Hand-over after the visit to a maker of pneumatic grippers

They need a proximity sensor that slides into the sensor slot of a gripper or short cylinder and reports when the piston is in place. The pistons already carry magnets. The sensor needs a short cable with an M8 plug. They and their dealers would take about 200,000 a year, in the middle of the price range.

The slot is open at one end, in aluminium. Its mouth is 5.1 to 5.2 mm wide, it is 6.4 to 6.5 mm wide inside, and the lips' undersides lie 3.2 mm above the floor. Their shortest gripper leaves 12 mm along the slot. The head may reach 30 mm from the slot floor, cable exit included, but outside the slot it may be only 6 mm wide.

A fitter slides the live sensor until a light shows, then fixes it with one common hand tool. It must then hold against 50 N along the slot, and bear a 20 N pull on the cable, straight or sideways.

- Supply 10 to 30 V DC; PNP, normally open, 80 mA, with under 1.5 V lost in the output.
- It must survive a shorted output and the three wires connected in any order.
- -20 to +70 °C; IP65 and IP68 (1 m of water) when plugged in.
- Cable 0.3 m. Plug to IEC 61076-2-104, M8 x 1 male, three pins, done up by fingers and at most 11 mm thick, because sockets sit side by side.
- Whole product under 15 g, as it rides on fast arms.
- Two places on the cable for their printed strips, 23 x 4 x 0.5 mm, which must be replaceable.

We are a moulding and small-assembly shop. Our presses do not fill long walls under 0.8 mm in glass-filled plastic, and cable soldering is hand work, so joints must be few.

**Design reasoning**

**Twelve millimetres of slot**

The first choice is which way the head lies. Most of the circuit has to sit somewhere, and I count about 20 small parts: magnetic switch, trigger, output transistor, light and protection. They fill a board of 14.2 x 3.6 mm. Laid along the slot, the board alone exceeds the 12 mm allowed, before any clamp or cable. So the head stands square to the slot: a thin nose reaches in, and body and cable stand out.

The clamp needs its own place. Beside the nose across the slot there is no room in a 5.1 mm mouth, so it goes next to the nose along the slot. The nose takes 5 mm and the clamp 5 mm, which makes 10 mm. The body behind is 4.6 mm wide and the collar for the cable ends 26.2 mm from the slot floor.

The nose is 3.2 mm wide with 0.8 mm walls, so 1.6 mm is left inside. A board lying flat would be that narrow. On edge it can use the 4 mm depth of the pocket, so it stands on edge. The magnetic switch sits at its front, with its middle 2.4 mm from the slot floor.

**Holding on without loading plastic**

Friction acts on the floor and under the lips. With a cautious coefficient of 0.1, 50 N needs 50 / (2 x 0.1) = 250 N of clamping. An M2.5 screw at 0.2 N m gives about 0.2 / (0.2 x 0.0025) = 400 N, so I design for that.

The simple way is a grub screw in the moulded head, pushing on the floor while plastic wings hold under the lips. Wings 6.3 mm wide in a 5.2 mm mouth overlap by 0.55 mm a side. Even along all 12 mm allowed that is only 13 mm², so 400 N presses with 30 MPa. Under that, plastic creeps at 70 °C and the clamp loses its force. The whole force must run through metal.

I use a nut with wings that slides in a metal fork. The screw passes through the fork's hollow shank from behind, where a 2 mm hex key reaches it over the body. Turning it draws the nut back until the wings meet the lips, and the head pushes the fork's tips onto the floor. The loose wings end 2.5 mm above the floor, so they move 0.7 mm to the lips, about 1.6 turns. They are 3.3 mm high along the slot and press the lips with 400 / (2 x 0.55 x 3.3) = 110 MPa, which metal can bear. The fork allows 1.7 mm. The nose stays 0.2 mm off the floor, so only the fork bears there.

The fork's weakest section is its shank, a tube of 3.5 mm with a 2.7 mm bore: 3.9 mm², so 103 MPa. Its last 0.6 mm is square. A round end would leave 2.1 mm² under the screw head after the countersink, and 190 MPa; the square gives 4.6 mm² and 87 MPa. It stands 0.1 mm proud of the plastic, so the head never touches the housing.

This steel passes 1.5 mm from the magnetic switch, so it must neither bend the field nor keep one of its own. Fork and nut are austenitic 316LN. At 200,000 a year, with walls down to 0.4 mm and a fork, a bore and a dovetail on one small piece, metal injection moulding suits both better than milling. The nut is tapped afterwards. The screw is a bought ISO 4762 M2.5 x 12 in stainless steel.

**Head: housing, board and resin**

The housing is PA6-GF30, moulded round the shank and a dovetail keel 10.1 mm long, which ties nose and tower to the clamp. This needs no screws or glue, only the clamp laid in the tool. The tool parts on the middle plane; slides form the pocket, open below with 0.5° of draft, and the cable bore. Long walls are 0.8 mm. Between keel and pocket only 0.5 mm remains, and beside the shank 0.55 mm; these are narrow strips with thicker plastic next to them, but under the 0.8 mm that our presses fill. Their filling must be worked out before the tool is cut; the head has room to thicken both.

The board pushes up into two flared notches in front of a stop. A polyurethane resin then fills the pocket, seals the parts and closes the 1 mm window in the side, through which the LED shines. A lid would need a sealed seam round a 4.6 mm body, and would do nothing for the cable.

The cable is bought: three cores of 0.08 mm² in a 2.6 mm polyurethane jacket. The collar's 2.5 mm bore squeezes it and keeps the resin in. Two ribs 2.3 mm apart pinch it inside, and 3.8 mm of jacket lies in resin. That is π x 2.6 x 3.8 = 31 mm², so a 20 N pull gives about 0.65 MPa.

**Circuit**

A diode in the plus lead and a transistor in the 0 V lead block current when the wires are swapped. A resistor senses the output current; above about 130 mA the output turns off and tries again. The LED's current also drives the output transistor, so the light shows what the output does.

**Plug: a cup wall thinner than we can mould**

The standard's cup and the sleeve round it leave 0.36 to 0.4 mm of wall, and our presses stop at 0.8 mm. So the pin carrier, also PA6-GF30, is moulded thick round its three pins and skimmed outside on a lathe. The pins are brass, cold headed and gold plated, with solder cups behind. Each end of the cable has three joints, one for each core.

The coupling sleeve could push on the back of the cup's rim, but there is at most 4.1 mm² there. I put a shoulder on the solid part behind the cup instead, with 7.4 mm². Firm fingers, 0.4 N m, give about 0.4 / (0.2 x 0.008) = 250 N, or 34 MPa. That is above the 30 MPa I reject for the head, so the plug too may creep loose at 70 °C: the shoulder must grow, or its creep be worked out, before release. The sleeve stops just short of the rim, so a pull on the cable does not stretch the thin cup either. It is turned from brass and nickel plated. Under the thread's root it has only about 0.2 mm of metal, 3.9 mm², which carries the 250 N at about 65 MPa.

Behind it, TPU is moulded over carrier, joints and jacket. It seals them, and keys into three rows of flats on the carrier. As a solid brass body its 1.1 cm³ would weigh 9 g instead of 1.3 g and take the product past 15 g.

The printed strips go in two PP holders that clip on the cable. Three ramps inside each pocket bow the strip and hold it, and it pushes out again.

**Order of assembly**

1. Mould the housing round the cage.
2. Lead the cable through the collar, solder it to the board and push the board in.
3. Mould the carrier round the pins, skim it, and slide the sleeve on from behind. It cannot go on later.
4. Solder the cores into the pins and overmould the plug.
5. Pot the head.
6. Slide the nut into the fork, stake the fork's lower tip so that it stays in, and run the screw in.
7. Test with a magnet and clip on the label holders.

**Check against the brief**

- Slot: met. The fork is 5.0 mm in a mouth of 5.1 to 5.2, the wings 6.3 mm in 6.4 to 6.5.
- Room: met. 10 mm along the slot, 26.2 mm from its floor, 5.0 mm wide outside it.
- One hand tool: met, a 2 mm hex key.
- 50 N along the slot: met by calculation, 2 x 0.1 x 400 = 80 N; an oily slot is to be tested.
- 20 N straight pull: 0.65 MPa on the resin bond, 6 MPa where the housing hangs on the shank's square corners and the keel's front end (3.2 mm²), and 1.6 MPa on the plug's 12.8 mm² of flats. All are low; the bond is to be tested.
- 20 N sideways: it tips the head with 20 x 26.2 = 524 N mm, and the clamp resists with 400 x 2.4 = 960 N mm. In the shank it adds up to 20 x 18.7 / 2.7 = about 140 MPa to the clamp's 103 MPa, and the two together may yield it; what keel and housing take off must be worked out. The plastic's grip on the shank is to be tested.
- 10 to 30 V, 80 mA, under 1.5 V lost: estimated at 1.05 V, to be tested.
- Short circuit and swapped wires: designed in, to be tested.
- Temperature, IP65 and IP68: to be tested.
- Plug: met for thread, pins and thickness, with M8 x 1, three pins of 1.0 mm and 9.6 mm at its thickest. The creep of its shoulder is open, and the fit and seal in sockets are to be tested.
- Cable 0.3 m: met, 312 mm of jacket, 294 mm of it free.
- Mass: met, about 10 g.
- Labels: two places for replaceable strips, but the closed white holders hide the print; they must be moulded in clear PP or get a window. How firmly the ramps hold a strip is to be tested.
- Price: not costed.

Weak spots still open, on which the buyer has yet to be asked:

- At 0.5 N m the screw can reach 1,000 N. The lips then see 275 MPa, which marks aluminium, and the shank 257 MPa, which may yield it. The instructions must state 0.2 N m, and the shank needs a thicker wall, as a plain hex key doesn't limit the torque.
- The screw can be turned right out and lost; it needs a stop.
- There is no spring. With the nose upward the loose nut falls back, and a finger on the screw must bring it forward.
- A loose head pushed at its far end cocks in the slot.
- The light shows on one side only.
- Brown and blue both on plus, with black on 0 V, is a double fault that the circuit does not cover.
- The field at which it switches, about 3 mT, must be proved on the customer's own actuators.

design.py (build123d, millimetres) builds the pieces and their assembly, and ends with product, the parts list, where each made piece names the folder of its shop programs. Its other words: bodies: what moves as one, the first standing still; joins: how the copies of a body hold; joints: a tree, each at 0 in the pose drawn; after: joints that move first; stops: copies that meet at the end of a range; followers: pushed along until they touch; cables: drawn only; order: each copy with the way it comes from, and how far; show: about six seconds of the product at work; stands: false if it is held, hung or bolted down; mounted: what a wall, door or bench holds; set: formed after fitting; comes_out: pulls right out; pushed: stays until it is moved on; part_of: the larger machine; in_place: wound, tied or threaded where it sits; yearly: how many are made in a year; spec: the ratings, loads, sizes and flows of such a product; harnesses: wires and cables with their ends, holds and runs, cut to length.

FILE: design.py
"""Magnetic T-slot sensor for pneumatic grippers: PNP, normally open, 0.3 m cable, M8 plug."""
from math import cos, dist, radians, sin

from build123d import *


# Housing: x from the slot floor toward the cable, z from the open underside
BODY_L, BODY_W, BODY_H = 23, 4.6, 4.8
NOSE_L, NOSE_W, NOSE_H = 6.4, 3.2, 5
NOSE_X = 0.2  # the nose stays off the slot floor, so that only the fork bears there
TOWER_L, TOWER_H, TOWER_R = 5, 9.9, 0.6
COLLAR_L, COLLAR_D, CABLE_Z = 3.2, 4.1, 2.4
WINDOW_X, WINDOW_Z, WINDOW_D = 14.7, 1.7, 1
SPOT_X, SPOT_L, SPOT_DEPTH = 20.6, 1.6, 0.1
EDGE_R = 0.3
WALL, POCKET_H, DRAFT = 0.8, 4, 0.5
RIB_XS, RIB_W, RIB_H, RIB_PLAY, RIB_LEAD = (3.5, 14.5), 0.8, 0.5, 0.1, 0.3

# Cable: the collar's bore squeezes the jacket, and two ribs pinch it where it lies in the resin
CABLE_D = 2.6
CORE_D, CORE_CIRCLE, FAN_L = 0.8, 1.3, 2.9
COLLAR_BORE, FLARE_L, FLARE_ANGLE = CABLE_D - 0.1, 1.2, 7
PINCH_X, PINCH_GAP, PINCH_R = 20.5, CABLE_D - 0.3, 0.6

# Board, on edge in the pocket with its parts toward -y
BOARD_L, BOARD_W, BOARD_T = 14.2, 3.6, 0.4
BOARD_X, BOARD_Y, BOARD_Z = 1.3, 0.5, POCKET_H - BOARD_W  # front edge, back face and lower edge
BOARD_END = BOARD_X + BOARD_L
JACKET_X = BOARD_END + FAN_L
PAD_X, PAD_L, PAD_PITCH = 7.3, 1.6, 0.9  # wire pads on the back
MID = BOARD_W / 2
TINY, CHIP, LED = (1.15, 0.45, 0.6), (1.6, 0.65, 0.6), (1.6, 0.65, 0.9)  # packages as soldered
LGA, BGA, SOT, GATE = (1.5, 1.5, 0.6), (1.2, 1.2, 0.6), (1.15, 0.75, 0.6), (2.15, 1.7, 0.65)
PLACES = {  # package, x, y and angle of each part
    "U1": (LGA, 1.1, MID, 0), "C1": (TINY, 1.1, 3, 0), "R2": (TINY, 2.6, 1.35, 0), "C2": (TINY, 2.6, 0.6, 180),
    "D1": (CHIP, 3.4, 2.9, 180), "U2": (GATE, 4.55, 1.05, 0), "Q1": (SOT, 5.1, 2.6, 0), "R1": (CHIP, 6.9, 2.9, 180),
    "Q2": (SOT, 6.3, 0.9, 90), "R3": (TINY, 7.55, 0.55, 0), "D4": (BGA, 8.35, 2.7, 0), "Q4": (SOT, 7.8, 1.45, 180),
    "R6": (TINY, 9.6, 2.7, 270), "R5": (CHIP, 10.45, 2.4, 270), "D5": (SOT, 10.9, 0.65, 180), "Q3": (SOT, 12.25, 0.85, 270),
    "R4": (TINY, 12.15, 1.95, 0), "D3": (SOT, 11.8, 2.95, 0), "D2": (LED, 13.35, 1.35, 270), "Q5": (SOT, 9.35, 0.65, 0)}

# Clamp, for the 8-series sensor T-slot: mouth 5.2, 6.5 inside, lips 3.2 over the floor
CAGE_L, CAGE_W, FORK_L, FORK_GAP, TIP_R = 7.5, 5, 5.4, 3.4, 0.1
SHANK_D, SHANK_BORE, SHANK_L = 3.5, 2.7, TOWER_L + 0.1
SEAT_L, SEAT_SINK_D = 0.6, 3.1  # the shank's square end under the screw's head, sunk for its fillet
KEEL_X, KEEL_END, KEEL_W, KEEL_NECK, KEEL_H = 1.6, 11.7, 1.6, 1.1, 0.5
NUT_L, NUT_W, NUT_H, NUT_X = 3.6, 4.9, FORK_GAP - 0.1, 0.1
BARREL_D, BARREL_X, BARREL_END = 4, 0.2, 4.3  # round the nut's thread
WING_L, WING_W, WING_CHAMFER = 2.4, 6.3, 0.4
STAKE_W, STAKE_H = 0.8, 0.3
SCREW_D, SCREW_L, SCREW_PITCH = 2.5, 12, 0.45  # ISO 4762 M2.5 x 12, A4
HEAD_D, HEAD_H, KEY, KEY_DEPTH = 4.5, 2.5, 2, 1.4
SCREW_Z = NOSE_H + CAGE_W / 2
NUT_TRAVEL = FORK_L - NUT_L - NUT_X
GUIDE_D, GUIDE_L = BARREL_D + 0.1, NUT_X + BARREL_END + NUT_TRAVEL + 0.1  # the barrel's room in the fork
ENGAGED = NUT_X + BARREL_END + SCREW_L - CAGE_L - SHANK_L

# Plug, IEC 61076-2-104 M8 male with 3 pins: z from the mating face
THREAD_D, THREAD_PITCH, THREAD_CHAMFER, THREAD_END = 8, 1, 0.5, 7.2
PIN_D, PIN_CIRCLE, PIN_TIP, PIN_TIP_R = 1, 3.4, 0.8, 0.4
PIN_ANGLES = {"1": -90, "3": 90, "4": 0}
RIM_D, RIM_L, RIM_CHAMFER, CUP_D = 6.8, 2.1, 0.2, 5.5  # the rim passes the socket's thread core of 6.92
CUP_L, CUP_R, RIM_ROOT_R, JOURNAL_D = 7, 0.3, 0.5, 6.3
RIM_END = RIM_L - (RIM_D - JOURNAL_D) / 2  # from here the rim slopes down to the journal
SHOULDER_Z, CARRIER_D, CARRIER_L = 8.5, 5.4, 23  # the sleeve pushes on this solid shoulder, behind the cup
SLEEVE_Z, SLEEVE_PLAY, SLEEVE_LEAD = RIM_L + 0.05, 0.1, 0.1  # it stops short of the rim, so that the cup is never pulled
ANCHOR_ZS, ANCHOR_W, ANCHOR_FLATS = (17, 19, 21), 1, 4.4
BUCKET_D, BUCKET_L, BUCKET_DEPTH = 1.5, 2.2, 1.8  # the pin's solder cup
RING_D, RING_Z, RING_END, RING_CHAMFER, KNURL_Z = 9.6, 8.7, 14.4, 0.5, 10
GRIP_D, GRIP_Z, GRIP_END = 8.6, 15, 26
ARROW_Z, ARROW_L, ARROW_W, ARROW_H = 19.5, 4, 1.8, 0.15
TAIL_D, TAIL_Z, TAIL_R, PLUG_L = 7, 33.5, 0.8, 43
GROOVE_Z, GROOVE_PITCH, GROOVE_R, GROOVE_DEPTH, GROOVES = 34.8, 2.5, 0.6, 0.4, 3
JACKET_Z = 32

# Label holder: x from its front end, z from the cable's axis
LABEL_L, LABEL_W, LABEL_H, LABEL_R, LABEL_Z = 23, 6.4, 3.2, 0.9, 4
CLIP_L, CLIP_W, CLIP_R, CLIP_DROP = 10.5, 4, 0.6, 3.5
LABEL_WALL, CLIP_BORE, CLIP_ENTRY_Z, MOUTH_W = 0.7, CABLE_D - 0.1, -1.6, 1.6
NIP_L, NIP_W, NIP_GAP, NIP_PITCH = 6, 0.7, 0.3, 1.6  # three ramps bow and hold a label of 23 x 4 x 0.5

PLUG_AT, PLUG_TWIST = (17.8, -36.7, RING_D / 2), 20
LABELS = [Pos(37.5, 0, CLIP_DROP), Pos(70.5, -36.8, 4.4)]
CLAMP = Pos(0, 0, SCREW_Z)
OUTLET = Plane((BODY_L, 0, CABLE_Z), z_dir=(1, 0, 0))
PLUG = Pos(PLUG_AT) * Rot(0, 90, 0) * Rot(0, 0, PLUG_TWIST)
BOARD = Pos(BOARD_X, BOARD_Y, BOARD_Z) * Rot(90, 0, 0)
PINS = [Rot(0, 0, angle) * Pos(PIN_CIRCLE / 2, 0, 0) for angle in PIN_ANGLES.values()]
LOOP_X, LOOP_Y, LOOP_R = 162, -20, 18

FROM_X = (Align.MIN, Align.CENTER, Align.CENTER)
FROM_Z = (Align.CENTER, Align.CENTER, Align.MIN)
FROM_XZ = (Align.MIN, Align.CENTER, Align.MIN)
UPWARD = (Align.CENTER, Align.MIN)


def head_plan(inset=0):
    """Outline of nose and body."""
    with BuildSketch() as plan:
        tip = NOSE_X + NOSE_W / 2
        half = [(tip, NOSE_W / 2), (NOSE_L, NOSE_W / 2), (CAGE_L, BODY_W / 2), (BODY_L, BODY_W / 2)]
        Polygon(*[(x, -y) for x, y in half], *half[::-1], align=None)
        with Locations((tip, 0)):
            Circle(NOSE_W / 2)
        if inset:
            offset(amount=-inset, kind=Kind.INTERSECTION)
    return plan.sketch


def pocket():
    """Room for board, cable end and resin, with the LED's window."""
    with BuildPart() as room:
        extrude(head_plan(WALL), POCKET_H, taper=DRAFT)
        for x in RIB_XS:  # ribs with flared notches take the board's edge
            with BuildSketch(Plane.YZ.offset(x)):
                with Locations((BOARD_Y - BOARD_T / 2, POCKET_H - RIB_H)):
                    Rectangle(BODY_W, RIB_H, align=UPWARD)
                    Rectangle(BOARD_T + RIB_PLAY, RIB_H, align=UPWARD, mode=Mode.SUBTRACT)
                    RegularPolygon((BOARD_T + RIB_PLAY) / 2 + RIB_LEAD, 4, mode=Mode.SUBTRACT)
            extrude(amount=RIB_W / 2, both=True, mode=Mode.SUBTRACT)
        with Locations((BOARD_END + RIB_PLAY, 0, POCKET_H - RIB_H)):  # stop behind the board
            Box(RIB_W, BODY_W, RIB_H, align=FROM_XZ, mode=Mode.SUBTRACT)
        with BuildSketch(Plane.XY.offset(POCKET_H)):  # ribs that pinch the jacket
            with Locations(*[(PINCH_X, side * (PINCH_GAP / 2 + PINCH_R)) for side in (-1, 1)]):
                Circle(PINCH_R)
        extrude(amount=-POCKET_H, taper=DRAFT, mode=Mode.SUBTRACT)
        with BuildSketch(Plane.XZ):
            with Locations((WINDOW_X, WINDOW_Z)):
                Circle(WINDOW_D / 2)
        extrude(amount=BODY_W / 2)
    return room.part


def shank():
    """The part of the cage that lies in the housing: a tube that takes the screw's load off the plastic,
    and a dovetail keel that carries nose and tower."""
    with BuildPart() as stem:
        with BuildSketch(Plane.YZ.offset(CAGE_L)):
            Circle(SHANK_D / 2)
        extrude(amount=SHANK_L)
        with BuildSketch(Plane.YZ.offset(CAGE_L + SHANK_L)):
            RectangleRounded(SHANK_D, SHANK_D, EDGE_R)
        extrude(amount=-SEAT_L)
        with BuildSketch(Plane.YZ.offset(KEEL_X)):
            half = [(KEEL_W / 2, -CAGE_W / 2 - KEEL_H), (KEEL_NECK / 2, -CAGE_W / 2), (KEEL_NECK / 2, -SHANK_BORE / 2)]
            Polygon(*half, *[(-y, z) for y, z in half[::-1]], align=None)
        extrude(amount=KEEL_END - KEEL_X)
    return stem.part


def make_housing():
    with BuildPart() as housing:
        extrude(head_plan(), TOWER_H)
        with Locations((0, 0, NOSE_H)):
            Box(CAGE_L, BODY_W, TOWER_H, align=FROM_XZ, mode=Mode.SUBTRACT)
        with Locations((CAGE_L + TOWER_L, 0, BODY_H)):
            Box(BODY_L, BODY_W, TOWER_H, align=FROM_XZ, mode=Mode.SUBTRACT)
        fillet(housing.edges().filter_by(Axis.X).group_by(Axis.Z)[-1], TOWER_R)
        upper = housing.edges().filter_by(Axis.X).group_by(Axis.X)[-1]
        fillet(upper + housing.edges().group_by(Axis.Z)[0], EDGE_R)
        with BuildSketch(OUTLET):
            Circle(COLLAR_D / 2)
        extrude(amount=COLLAR_L)
        fillet(housing.edges().sort_by(Axis.X)[-1], EDGE_R)
        with Locations(OUTLET.offset(COLLAR_L)):
            Hole(COLLAR_BORE / 2, COLLAR_L + 2 * WALL)
        with BuildSketch(OUTLET.offset(COLLAR_L - FLARE_L)):  # leads the cable in and eases its bend
            Circle(COLLAR_BORE / 2)
        extrude(amount=FLARE_L, taper=-FLARE_ANGLE, mode=Mode.SUBTRACT)
        with BuildSketch(Plane.XZ.offset(BODY_W / 2)):
            with Locations((SPOT_X, WINDOW_Z)):
                SlotOverall(SPOT_L, WINDOW_D)
        extrude(amount=-SPOT_DEPTH, mode=Mode.SUBTRACT)
        add(pocket(), mode=Mode.SUBTRACT)
        add(CLAMP * shank(), mode=Mode.SUBTRACT)
    return housing.part


def make_cage(staked=True):
    with BuildPart() as cage:
        with BuildSketch(Plane.YZ):
            RectangleRounded(CAGE_W, CAGE_W, EDGE_R)
        extrude(amount=CAGE_L)
        fillet(cage.edges().group_by(Axis.X)[0], TIP_R)
        add(shank())
        Box(FORK_L, CAGE_W, FORK_GAP, align=FROM_X, mode=Mode.SUBTRACT)
        with BuildSketch(Plane.YZ):
            Circle(GUIDE_D / 2)
        extrude(amount=GUIDE_L, mode=Mode.SUBTRACT)
        with Locations(Plane.YZ.offset(CAGE_L + SHANK_L)):
            CounterSinkHole(SHANK_BORE / 2, SEAT_SINK_D / 2, counter_sink_angle=90)
        if staked:  # the lower tip is pushed up before the nut's barrel, which keeps the nut in
            for z, mode in ((-GUIDE_D / 2, Mode.ADD), (-CAGE_W / 2, Mode.SUBTRACT)):
                with Locations((0, 0, z)):
                    Box(NUT_X + BARREL_X, STAKE_W, STAKE_H, align=FROM_XZ, mode=mode)
    return cage.part


def make_t_nut(bore=SCREW_D):
    with BuildPart() as nut:
        Box(WING_L, WING_W, NUT_H, align=FROM_X)
        chamfer(nut.edges().filter_by(Axis.Z).group_by(Axis.X)[0], WING_CHAMFER)
        Box(NUT_L, NUT_W, NUT_H, align=FROM_X)
        with BuildSketch(Plane.YZ.offset(BARREL_X)):
            Circle(BARREL_D / 2)
        extrude(amount=BARREL_END - BARREL_X)
        with Locations(Plane.YZ):
            Hole(bore / 2)
    return nut.part


def make_screw():
    with BuildPart() as screw:
        Cylinder(HEAD_D / 2, HEAD_H, align=FROM_Z)
        with Locations((0, 0, -SCREW_L)):
            Cylinder(SCREW_D / 2, SCREW_L, align=FROM_Z)
        rims = screw.edges().filter_by(GeomType.CIRCLE).sort_by(Axis.Z)
        chamfer([rims[0], rims[-1]], SCREW_D / 10)
        with BuildSketch(Plane.XY.offset(HEAD_H)):
            RegularPolygon(KEY / 2, 6, major_radius=False)
        extrude(amount=-KEY_DEPTH, mode=Mode.SUBTRACT)
    return screw.part


def make_board():
    with BuildPart() as board:
        Box(BOARD_L, BOARD_W, BOARD_T, align=Align.MIN)
    return board.part


def make_potting():
    with BuildPart() as potting:
        add(pocket())
        add(BOARD * make_board(), mode=Mode.SUBTRACT)
        for package, x, y, angle in PLACES.values():
            with Locations(BOARD * Location((x, y, BOARD_T), angle)):
                Box(*package, align=FROM_Z, mode=Mode.SUBTRACT)
        with BuildSketch(Plane.YZ.offset(BOARD_END)) as row:  # room of the cores, side by side on the board
            with Locations((BOARD_Y + CORE_D / 2, BOARD_Z + MID)):
                RectangleRounded(CORE_D, 2 * PAD_PITCH + CORE_D, CORE_D / 4)
        with BuildSketch(Plane.YZ.offset(JACKET_X)):  # and bunched where they leave the jacket
            with Locations((0, CABLE_Z)):
                RectangleRounded(CORE_CIRCLE + CORE_D, CORE_CIRCLE + CORE_D, CORE_D)
        loft(mode=Mode.SUBTRACT)
        extrude(row.sketch, PAD_X - PAD_L / 2 - BOARD_L, mode=Mode.SUBTRACT)
        with BuildSketch(OUTLET):  # room of the jacket
            Circle(CABLE_D / 2)
        extrude(amount=JACKET_X - BODY_L, mode=Mode.SUBTRACT)
    return potting.part


def make_pin():
    with BuildPart() as pin:
        for d, start, end in ((PIN_D, PIN_TIP, CARRIER_L), (BUCKET_D, CARRIER_L, CARRIER_L + BUCKET_L)):
            with Locations((0, 0, start)):
                Cylinder(d / 2, end - start, align=FROM_Z)
        fillet(pin.edges().sort_by(Axis.Z)[0], PIN_TIP_R)
        with Locations((0, 0, CARRIER_L + BUCKET_L)):
            Hole(CORE_D / 2, BUCKET_DEPTH)
    return pin.part


def make_pin_carrier():
    with BuildPart() as carrier:
        with BuildSketch(Plane.XZ) as half:
            root = (JOURNAL_D / 2, RIM_L)
            Polygon((0, 0), (RIM_D / 2, 0), (RIM_D / 2, RIM_END), root, (JOURNAL_D / 2, SHOULDER_Z), (CARRIER_D / 2, SHOULDER_Z),
                    (CARRIER_D / 2, CARRIER_L), (0, CARRIER_L), align=None)
            fillet(half.vertices().sort_by_distance(root)[0], RIM_ROOT_R)
        revolve(axis=Axis.Z)
        chamfer(carrier.edges().sort_by(Axis.Z)[0], RIM_CHAMFER)
        with BuildSketch(Plane.XY.offset(CUP_L)):
            Circle(CUP_D / 2)
        extrude(amount=-CUP_L, taper=-DRAFT, mode=Mode.SUBTRACT)
        fillet(carrier.edges(Select.LAST).sort_by(Axis.Z)[-1], CUP_R)
        with BuildSketch(*[Plane.XY.offset(z) for z in ANCHOR_ZS]):  # flats between the pins key the overmould
            Circle(RIM_D / 2)
            RegularPolygon(ANCHOR_FLATS / 2, 4, major_radius=False, mode=Mode.SUBTRACT)
        extrude(amount=ANCHOR_W / 2, both=True, mode=Mode.SUBTRACT)
        with Locations(*PINS):
            Hole(PIN_D / 2)
    return carrier.part


def make_coupling_sleeve():
    with BuildPart() as sleeve:
        with Locations((0, 0, SLEEVE_Z)):  # the thread runs out before the ring
            Cylinder(THREAD_D / 2, RING_Z - SLEEVE_Z, align=FROM_Z)
        chamfer(sleeve.edges().sort_by(Axis.Z)[0], THREAD_CHAMFER)
        with Locations((0, 0, RING_Z)):  # diamond knurled behind a plain band
            Cylinder(RING_D / 2, RING_END - RING_Z, align=FROM_Z)
        chamfer(sleeve.edges().filter_by(GeomType.CIRCLE).group_by(SortBy.RADIUS)[-1], RING_CHAMFER)
        for d, end in ((JOURNAL_D, SHOULDER_Z), (CARRIER_D, RING_END)):
            Cylinder((d + SLEEVE_PLAY) / 2, end, align=FROM_Z, mode=Mode.SUBTRACT)
        chamfer(sleeve.faces().sort_by(Axis.Z)[0].inner_wires()[0].edges(), SLEEVE_LEAD)
    return sleeve.part


def wired_carrier():
    """What the overmould closes round: carrier, pins, cores and the end of the jacket."""
    with BuildPart() as insert:
        add(make_pin_carrier())
        for place in PINS:
            add(place * make_pin())
            with Locations(place * Pos(0, 0, CARRIER_L)):
                Cylinder(CORE_D / 2, BUCKET_L, align=FROM_Z)
            with BuildSketch(place * Pos(0, 0, CARRIER_L + BUCKET_L), place * Pos((CORE_CIRCLE - PIN_CIRCLE) / 2, 0, JACKET_Z)):
                Circle(CORE_D / 2)
            loft()
        with Locations((0, 0, JACKET_Z)):
            Cylinder(CABLE_D / 2, PLUG_L, align=FROM_Z)
    return insert.part


def make_plug_overmould():
    with BuildPart() as grip:
        with BuildSketch(Plane.XZ) as half:
            shoulder, waist = Vector(GRIP_D / 2, GRIP_END), Vector(TAIL_D / 2, TAIL_Z)
            with BuildLine():
                Polyline(shoulder, (GRIP_D / 2, GRIP_Z), (0, GRIP_Z), (0, PLUG_L), (TAIL_D / 2, PLUG_L), waist)
                TangentArc(shoulder, (shoulder + waist) / 2, tangent=(0, 1))
                TangentArc(waist, (shoulder + waist) / 2, tangent=(0, -1))
            make_face()
            fillet(half.vertices().group_by(Axis.Y)[-1].sort_by(Axis.X)[-1], TAIL_R)
            fillet(half.vertices().group_by(Axis.Y)[0].sort_by(Axis.X)[-1], EDGE_R)
            with Locations(*[(TAIL_D / 2 + GROOVE_R - GROOVE_DEPTH, GROOVE_Z + i * GROOVE_PITCH) for i in range(GROOVES)]):
                Circle(GROOVE_R, mode=Mode.SUBTRACT)
        revolve(axis=Axis.Z)
        with BuildSketch(Plane.YZ):  # raised pointer opposite pin 4, by which the thumb finds the way in
            Polygon((0, ARROW_Z), (ARROW_W / 2, ARROW_Z + ARROW_L), (-ARROW_W / 2, ARROW_Z + ARROW_L), align=None)
        extrude(amount=-GRIP_D / 2 - ARROW_H)
        add(wired_carrier(), mode=Mode.SUBTRACT)
    return grip.part


def make_label_holder():
    with BuildPart() as holder:
        foot = Plane((0, 0, -CLIP_DROP), x_dir=(0, 1, 0), z_dir=(1, 0, 0))
        with BuildSketch(foot):
            RectangleRounded(CLIP_W, CLIP_DROP + LABEL_Z, CLIP_R, align=UPWARD)
        extrude(amount=CLIP_L)
        with BuildSketch(foot):  # slit with a flared mouth between the clip's legs
            Rectangle(MOUTH_W, CLIP_DROP + LABEL_Z - LABEL_H / 2, align=UPWARD)
            RegularPolygon(CABLE_D / 2, 4)
        extrude(amount=CLIP_L, taper=DRAFT, mode=Mode.SUBTRACT)
        for z in (CLIP_ENTRY_Z, 0):  # entry and seat, which squeezes the jacket
            with BuildSketch(Plane.YZ):
                with Locations((0, z)):
                    Circle(CLIP_BORE / 2)
            extrude(amount=CLIP_L, taper=DRAFT, mode=Mode.SUBTRACT)
        with BuildSketch(Plane.YZ):
            with Locations((0, LABEL_Z)):
                RectangleRounded(LABEL_W, LABEL_H, LABEL_R)
        extrude(amount=LABEL_L)
        for x, inward in ((0, 1), (LABEL_L, -1)):  # label pocket, drafted from both ends
            with BuildSketch(Plane((x, 0, LABEL_Z), x_dir=(0, 1, 0), z_dir=(inward, 0, 0))):
                Rectangle(LABEL_W - 2 * LABEL_WALL, LABEL_H - 2 * LABEL_WALL)
            extrude(amount=LABEL_L / 2, taper=DRAFT, mode=Mode.SUBTRACT)
        for y, side in ((-NIP_PITCH, 1), (0, -1), (NIP_PITCH, 1)):
            with BuildSketch(Plane((LABEL_L / 2, y, LABEL_Z), x_dir=(1, 0, 0), z_dir=(0, -side, 0))):
                root = LABEL_H / 2 - LABEL_WALL
                Polygon((0, NIP_GAP / 2), (NIP_L / 2, root), (-NIP_L / 2, root), align=None)
            extrude(amount=NIP_W / 2, both=True)
    return holder.part


if __name__ == "__main__":
    pin, holder = make_pin(), make_label_holder()
    assembly = Compound(children=[
        Location() * make_housing(),  # Housing-1
        CLAMP * make_cage(),  # Cage-1
        CLAMP * Pos(NUT_X, 0, 0) * make_t_nut(),  # T nut-1
        CLAMP * Pos(CAGE_L + SHANK_L, 0, 0) * Rot(0, 90, 0) * make_screw(),  # Screw-1
        BOARD * make_board(),  # Board-1
        Location() * make_potting(),  # Potting-1
        PLUG * make_pin_carrier(),  # Pin carrier-1
        *[PLUG * place * pin for place in PINS],  # Pin
        PLUG * make_coupling_sleeve(),  # Coupling sleeve-1
        PLUG * make_plug_overmould(),  # Plug overmould-1
        *[place * holder for place in LABELS],  # Label holder
    ])


def point(place, x=0, y=0, z=0):
    return [round(v, 2) for v in (place * Pos(x, y, z)).position]


def run(start, end, *via):
    """A stretch of cable without slack, between two ends or holds."""
    stations = ENDS | HOLDS
    points = [stations[start]["at"], *via, stations[end]["at"]]
    tinned = sum("out" in stations[name] for name in (start, end))  # a solder joint takes 1 mm
    return [start, round(sum(map(dist, points, points[1:])) - tinned, 2), *via, end]


AHEAD, BEHIND = [-1, 0, 0], [1, 0, 0]
CORES = [("+24V", "1", "brown"), ("0V", "3", "blue"), ("OUT", "4", "black")]
ENDS = {"pads": {"board": "Board-1", "ref": "J1", "at": point(BOARD, PAD_X, MID), "out": BEHIND},
        "jacket": {"on": "Plug overmould-1", "after": "Plug overmould-1", "by": "strip", "at": point(PLUG, z=JACKET_Z), "along": BEHIND},
        **{f"pin{number}": {"on": f"Pin-{n}", "by": "solder", "at": point(PLUG * place, z=CARRIER_L + BUCKET_L), "out": BEHIND}
           for n, (number, place) in enumerate(zip(PIN_ANGLES, PINS), 1)}}
HOLDS = {"resin": {"by": "Potting-1", "after": "Potting-1", "at": [PINCH_X, 0, CABLE_Z], "along": BEHIND},
         "collar": {"by": "Housing-1", "at": [BODY_L + COLLAR_L - FLARE_L, 0, CABLE_Z], "along": BEHIND},
         "tail": {"by": "Plug overmould-1", "after": "Plug overmould-1", "at": point(PLUG, z=PLUG_L - 2), "along": BEHIND},
         **{f"label{n}": {"by": f"Label holder-{n}", "after": f"Label holder-{n}", "at": point(place, CLIP_L / 2), "along": BEHIND}
            for n, place in enumerate(LABELS, 1)}}
LOOP = [[LOOP_X + LOOP_R * sin(radians(a)), LOOP_Y + LOOP_R * cos(radians(a)), CABLE_Z] for a in range(0, 181, 15)]

product = {
    "name": "Magnetic T-slot proximity sensor with M8 plug",
    "yearly": 200000,
    "pieces": {
        "Housing": {"folder": "housing", "material": "PA6-GF30", "finish": "#3c3c3c plastic"},
        # The clamp is austenitic, so that it neither bends the piston's field nor keeps one of its own
        "Cage": {"folder": "cage", "material": "stainless steel 316LN", "finish": "matt stainless steel", "set": True},
        "T nut": {"folder": "t_nut", "material": "stainless steel 316LN", "finish": "matt stainless steel",
                  "threads": [{"male": False, "d": SCREW_D, "pitch": SCREW_PITCH, "from": [0, 0, 0], "to": [BARREL_END, 0, 0]}]},
        "Screw": {"bought": "ISO4762 M2.5x12", "finish": "stainless steel"},
        "Board": {"folder": "board", "material": "FR4"},
        "Potting": {"folder": "potting", "material": "cast polyurethane", "finish": "clear dark grey"},
        "Pin carrier": {"folder": "pin_carrier", "material": "PA6-GF30", "finish": "#383838 plastic"},
        "Pin": {"folder": "pin", "material": "brass C260", "finish": "gold"},
        "Coupling sleeve": {"folder": "coupling_sleeve", "material": "brass C360", "finish": "nickel",
                            "threads": [{"male": True, "d": THREAD_D, "pitch": THREAD_PITCH,
                                         "from": [0, 0, SLEEVE_Z], "to": [0, 0, THREAD_END]}]},
        "Plug overmould": {"folder": "plug_overmould", "material": "TPU", "finish": "#383838 plastic"},
        "Label holder": {"folder": "label_holder", "material": "PP", "finish": "#f2f2f2 plastic"},
    },
    "bodies": {"frame": ["Housing-1"], "nut": ["T nut-1"], "screw": ["Screw-1"], "sleeve": ["Coupling sleeve-1"]},
    "joins": [["Housing-1", "Cage-1", "overmould"], ["Potting-1", "Housing-1", "glue"], ["Potting-1", "Board-1", "glue"],
              *[["Pin carrier-1", f"Pin-{n}", "overmould"] for n in (1, 2, 3)], ["Plug overmould-1", "Pin carrier-1", "overmould"]],
    "joints": [
        {"name": "clamp", "type": "slide", "on": "frame", "moves": "nut", "at": point(CLAMP, NUT_X), "axis": BEHIND,
         "range": [0, NUT_TRAVEL]},
        {"name": "screw", "type": "screw", "on": "nut", "moves": "screw", "at": point(CLAMP, NUT_X), "axis": AHEAD,
         "pitch": SCREW_PITCH, "range": [-360 * ENGAGED / SCREW_PITCH, 360 * NUT_TRAVEL / SCREW_PITCH], "comes_out": True},
        {"name": "sleeve", "type": "hinge", "on": "frame", "moves": "sleeve", "at": point(PLUG, z=RING_Z),
         "axis": AHEAD},  # it also has 0.6 of end play between shoulder and overmould
    ],
    "followers": [{"joint": "clamp", "between": ["Screw-1", "Cage-1"], "pushed": True}],  # the head stays on the shank and draws the nut
    "stops": [{"joint": "clamp", "at": end, "between": ["T nut-1", "Cage-1"]} for end in (0, NUT_TRAVEL)],
    "harnesses": [{
        "name": "Sensor cable", "after": "@plug", "ends": ENDS, "holds": HOLDS,
        "runs": [run("pads", "resin", point(BOARD, BOARD_L - 2, MID, -CORE_D / 2)), run("resin", "collar"), run("collar", "label1"),
                 {"via": run("label1", "label2", point(LABELS[0], 2 * LABEL_L), *LOOP, point(LABELS[1], LABEL_L)), "dressed": True},
                 run("label2", "tail"), run("tail", "jacket"), *[run("jacket", f"pin{number}") for number in PIN_ANGLES]],
        "wires": [[net, f"jacket.{number}", f"pin{number}.1", f"AWG28 {colour}", 0.1] for net, number, colour in CORES],
        "cables": [{"kind": "3x0.08 light grey PUR cable", "d": CABLE_D, "from": "pads", "to": "jacket",
                    "cores": [[net, number, number, colour, 0.1] for net, number, colour in CORES]}],
    }],
    "order": [
        {"put": ["Cage-1"]},
        {"put": ["Housing-1"], "from": BEHIND, "travel": 14},  # moulded in place round the shank
        {"put": ["Board-1"], "from": [0, 0, -1], "travel": 6},  # the cable is led through the collar and soldered on first
        {"group": "plug", "steps": [
            {"put": ["Pin-1", "Pin-2", "Pin-3"]},
            {"put": ["Pin carrier-1"], "from": AHEAD, "travel": 25},  # moulded in place round the pins
            {"put": ["Coupling sleeve-1"], "from": BEHIND, "travel": 25}]},
        {"put": ["@plug"], "from": AHEAD, "travel": 10},  # the cores are soldered into the pins
        {"put": ["Plug overmould-1"], "from": BEHIND, "travel": 13},  # moulded in place round carrier and cable
        {"put": ["Potting-1"], "in_place": "poured"},
        {"put": ["T nut-1"], "from": AHEAD, "travel": 6},  # then the fork's tip is staked
        {"put": ["Screw-1"], "from": BEHIND, "travel": 14},
        {"put": ["Label holder-1", "Label holder-2"], "from": [0, 0, 1], "travel": 8},
    ],
    "show": [{"move": {"sleeve": 720}, "seconds": 1.5}, {"light": True, "seconds": 1}, {"move": {"screw": 900}, "seconds": 2},
             {"move": {"screw": 0}, "seconds": 1.5}],
    "stands": False, "mounted": ["Cage-1"], "part_of": "pneumatic gripper",  # the slot holds the nut's wings too
    "spec": {"volts": 24, "ip": 68, "grams": 10,
             "mates": [["Coupling sleeve-1", "M8x1"], ["T nut-1", "sensor slot 8"]],
             "work": [{"drive": "screw", "by": "hand", "out": "clamp", "travel": NUT_TRAVEL, "newtons": 400}],
             "loads": [{"joint": "screw", "newton_metres": 0.5},
                       *[{"on": "Housing-1", "newtons": 20, "way": way, "at": [BODY_L + COLLAR_L, 0, CABLE_Z]} for way in (BEHIND, [0, 1, 0])]]},
}
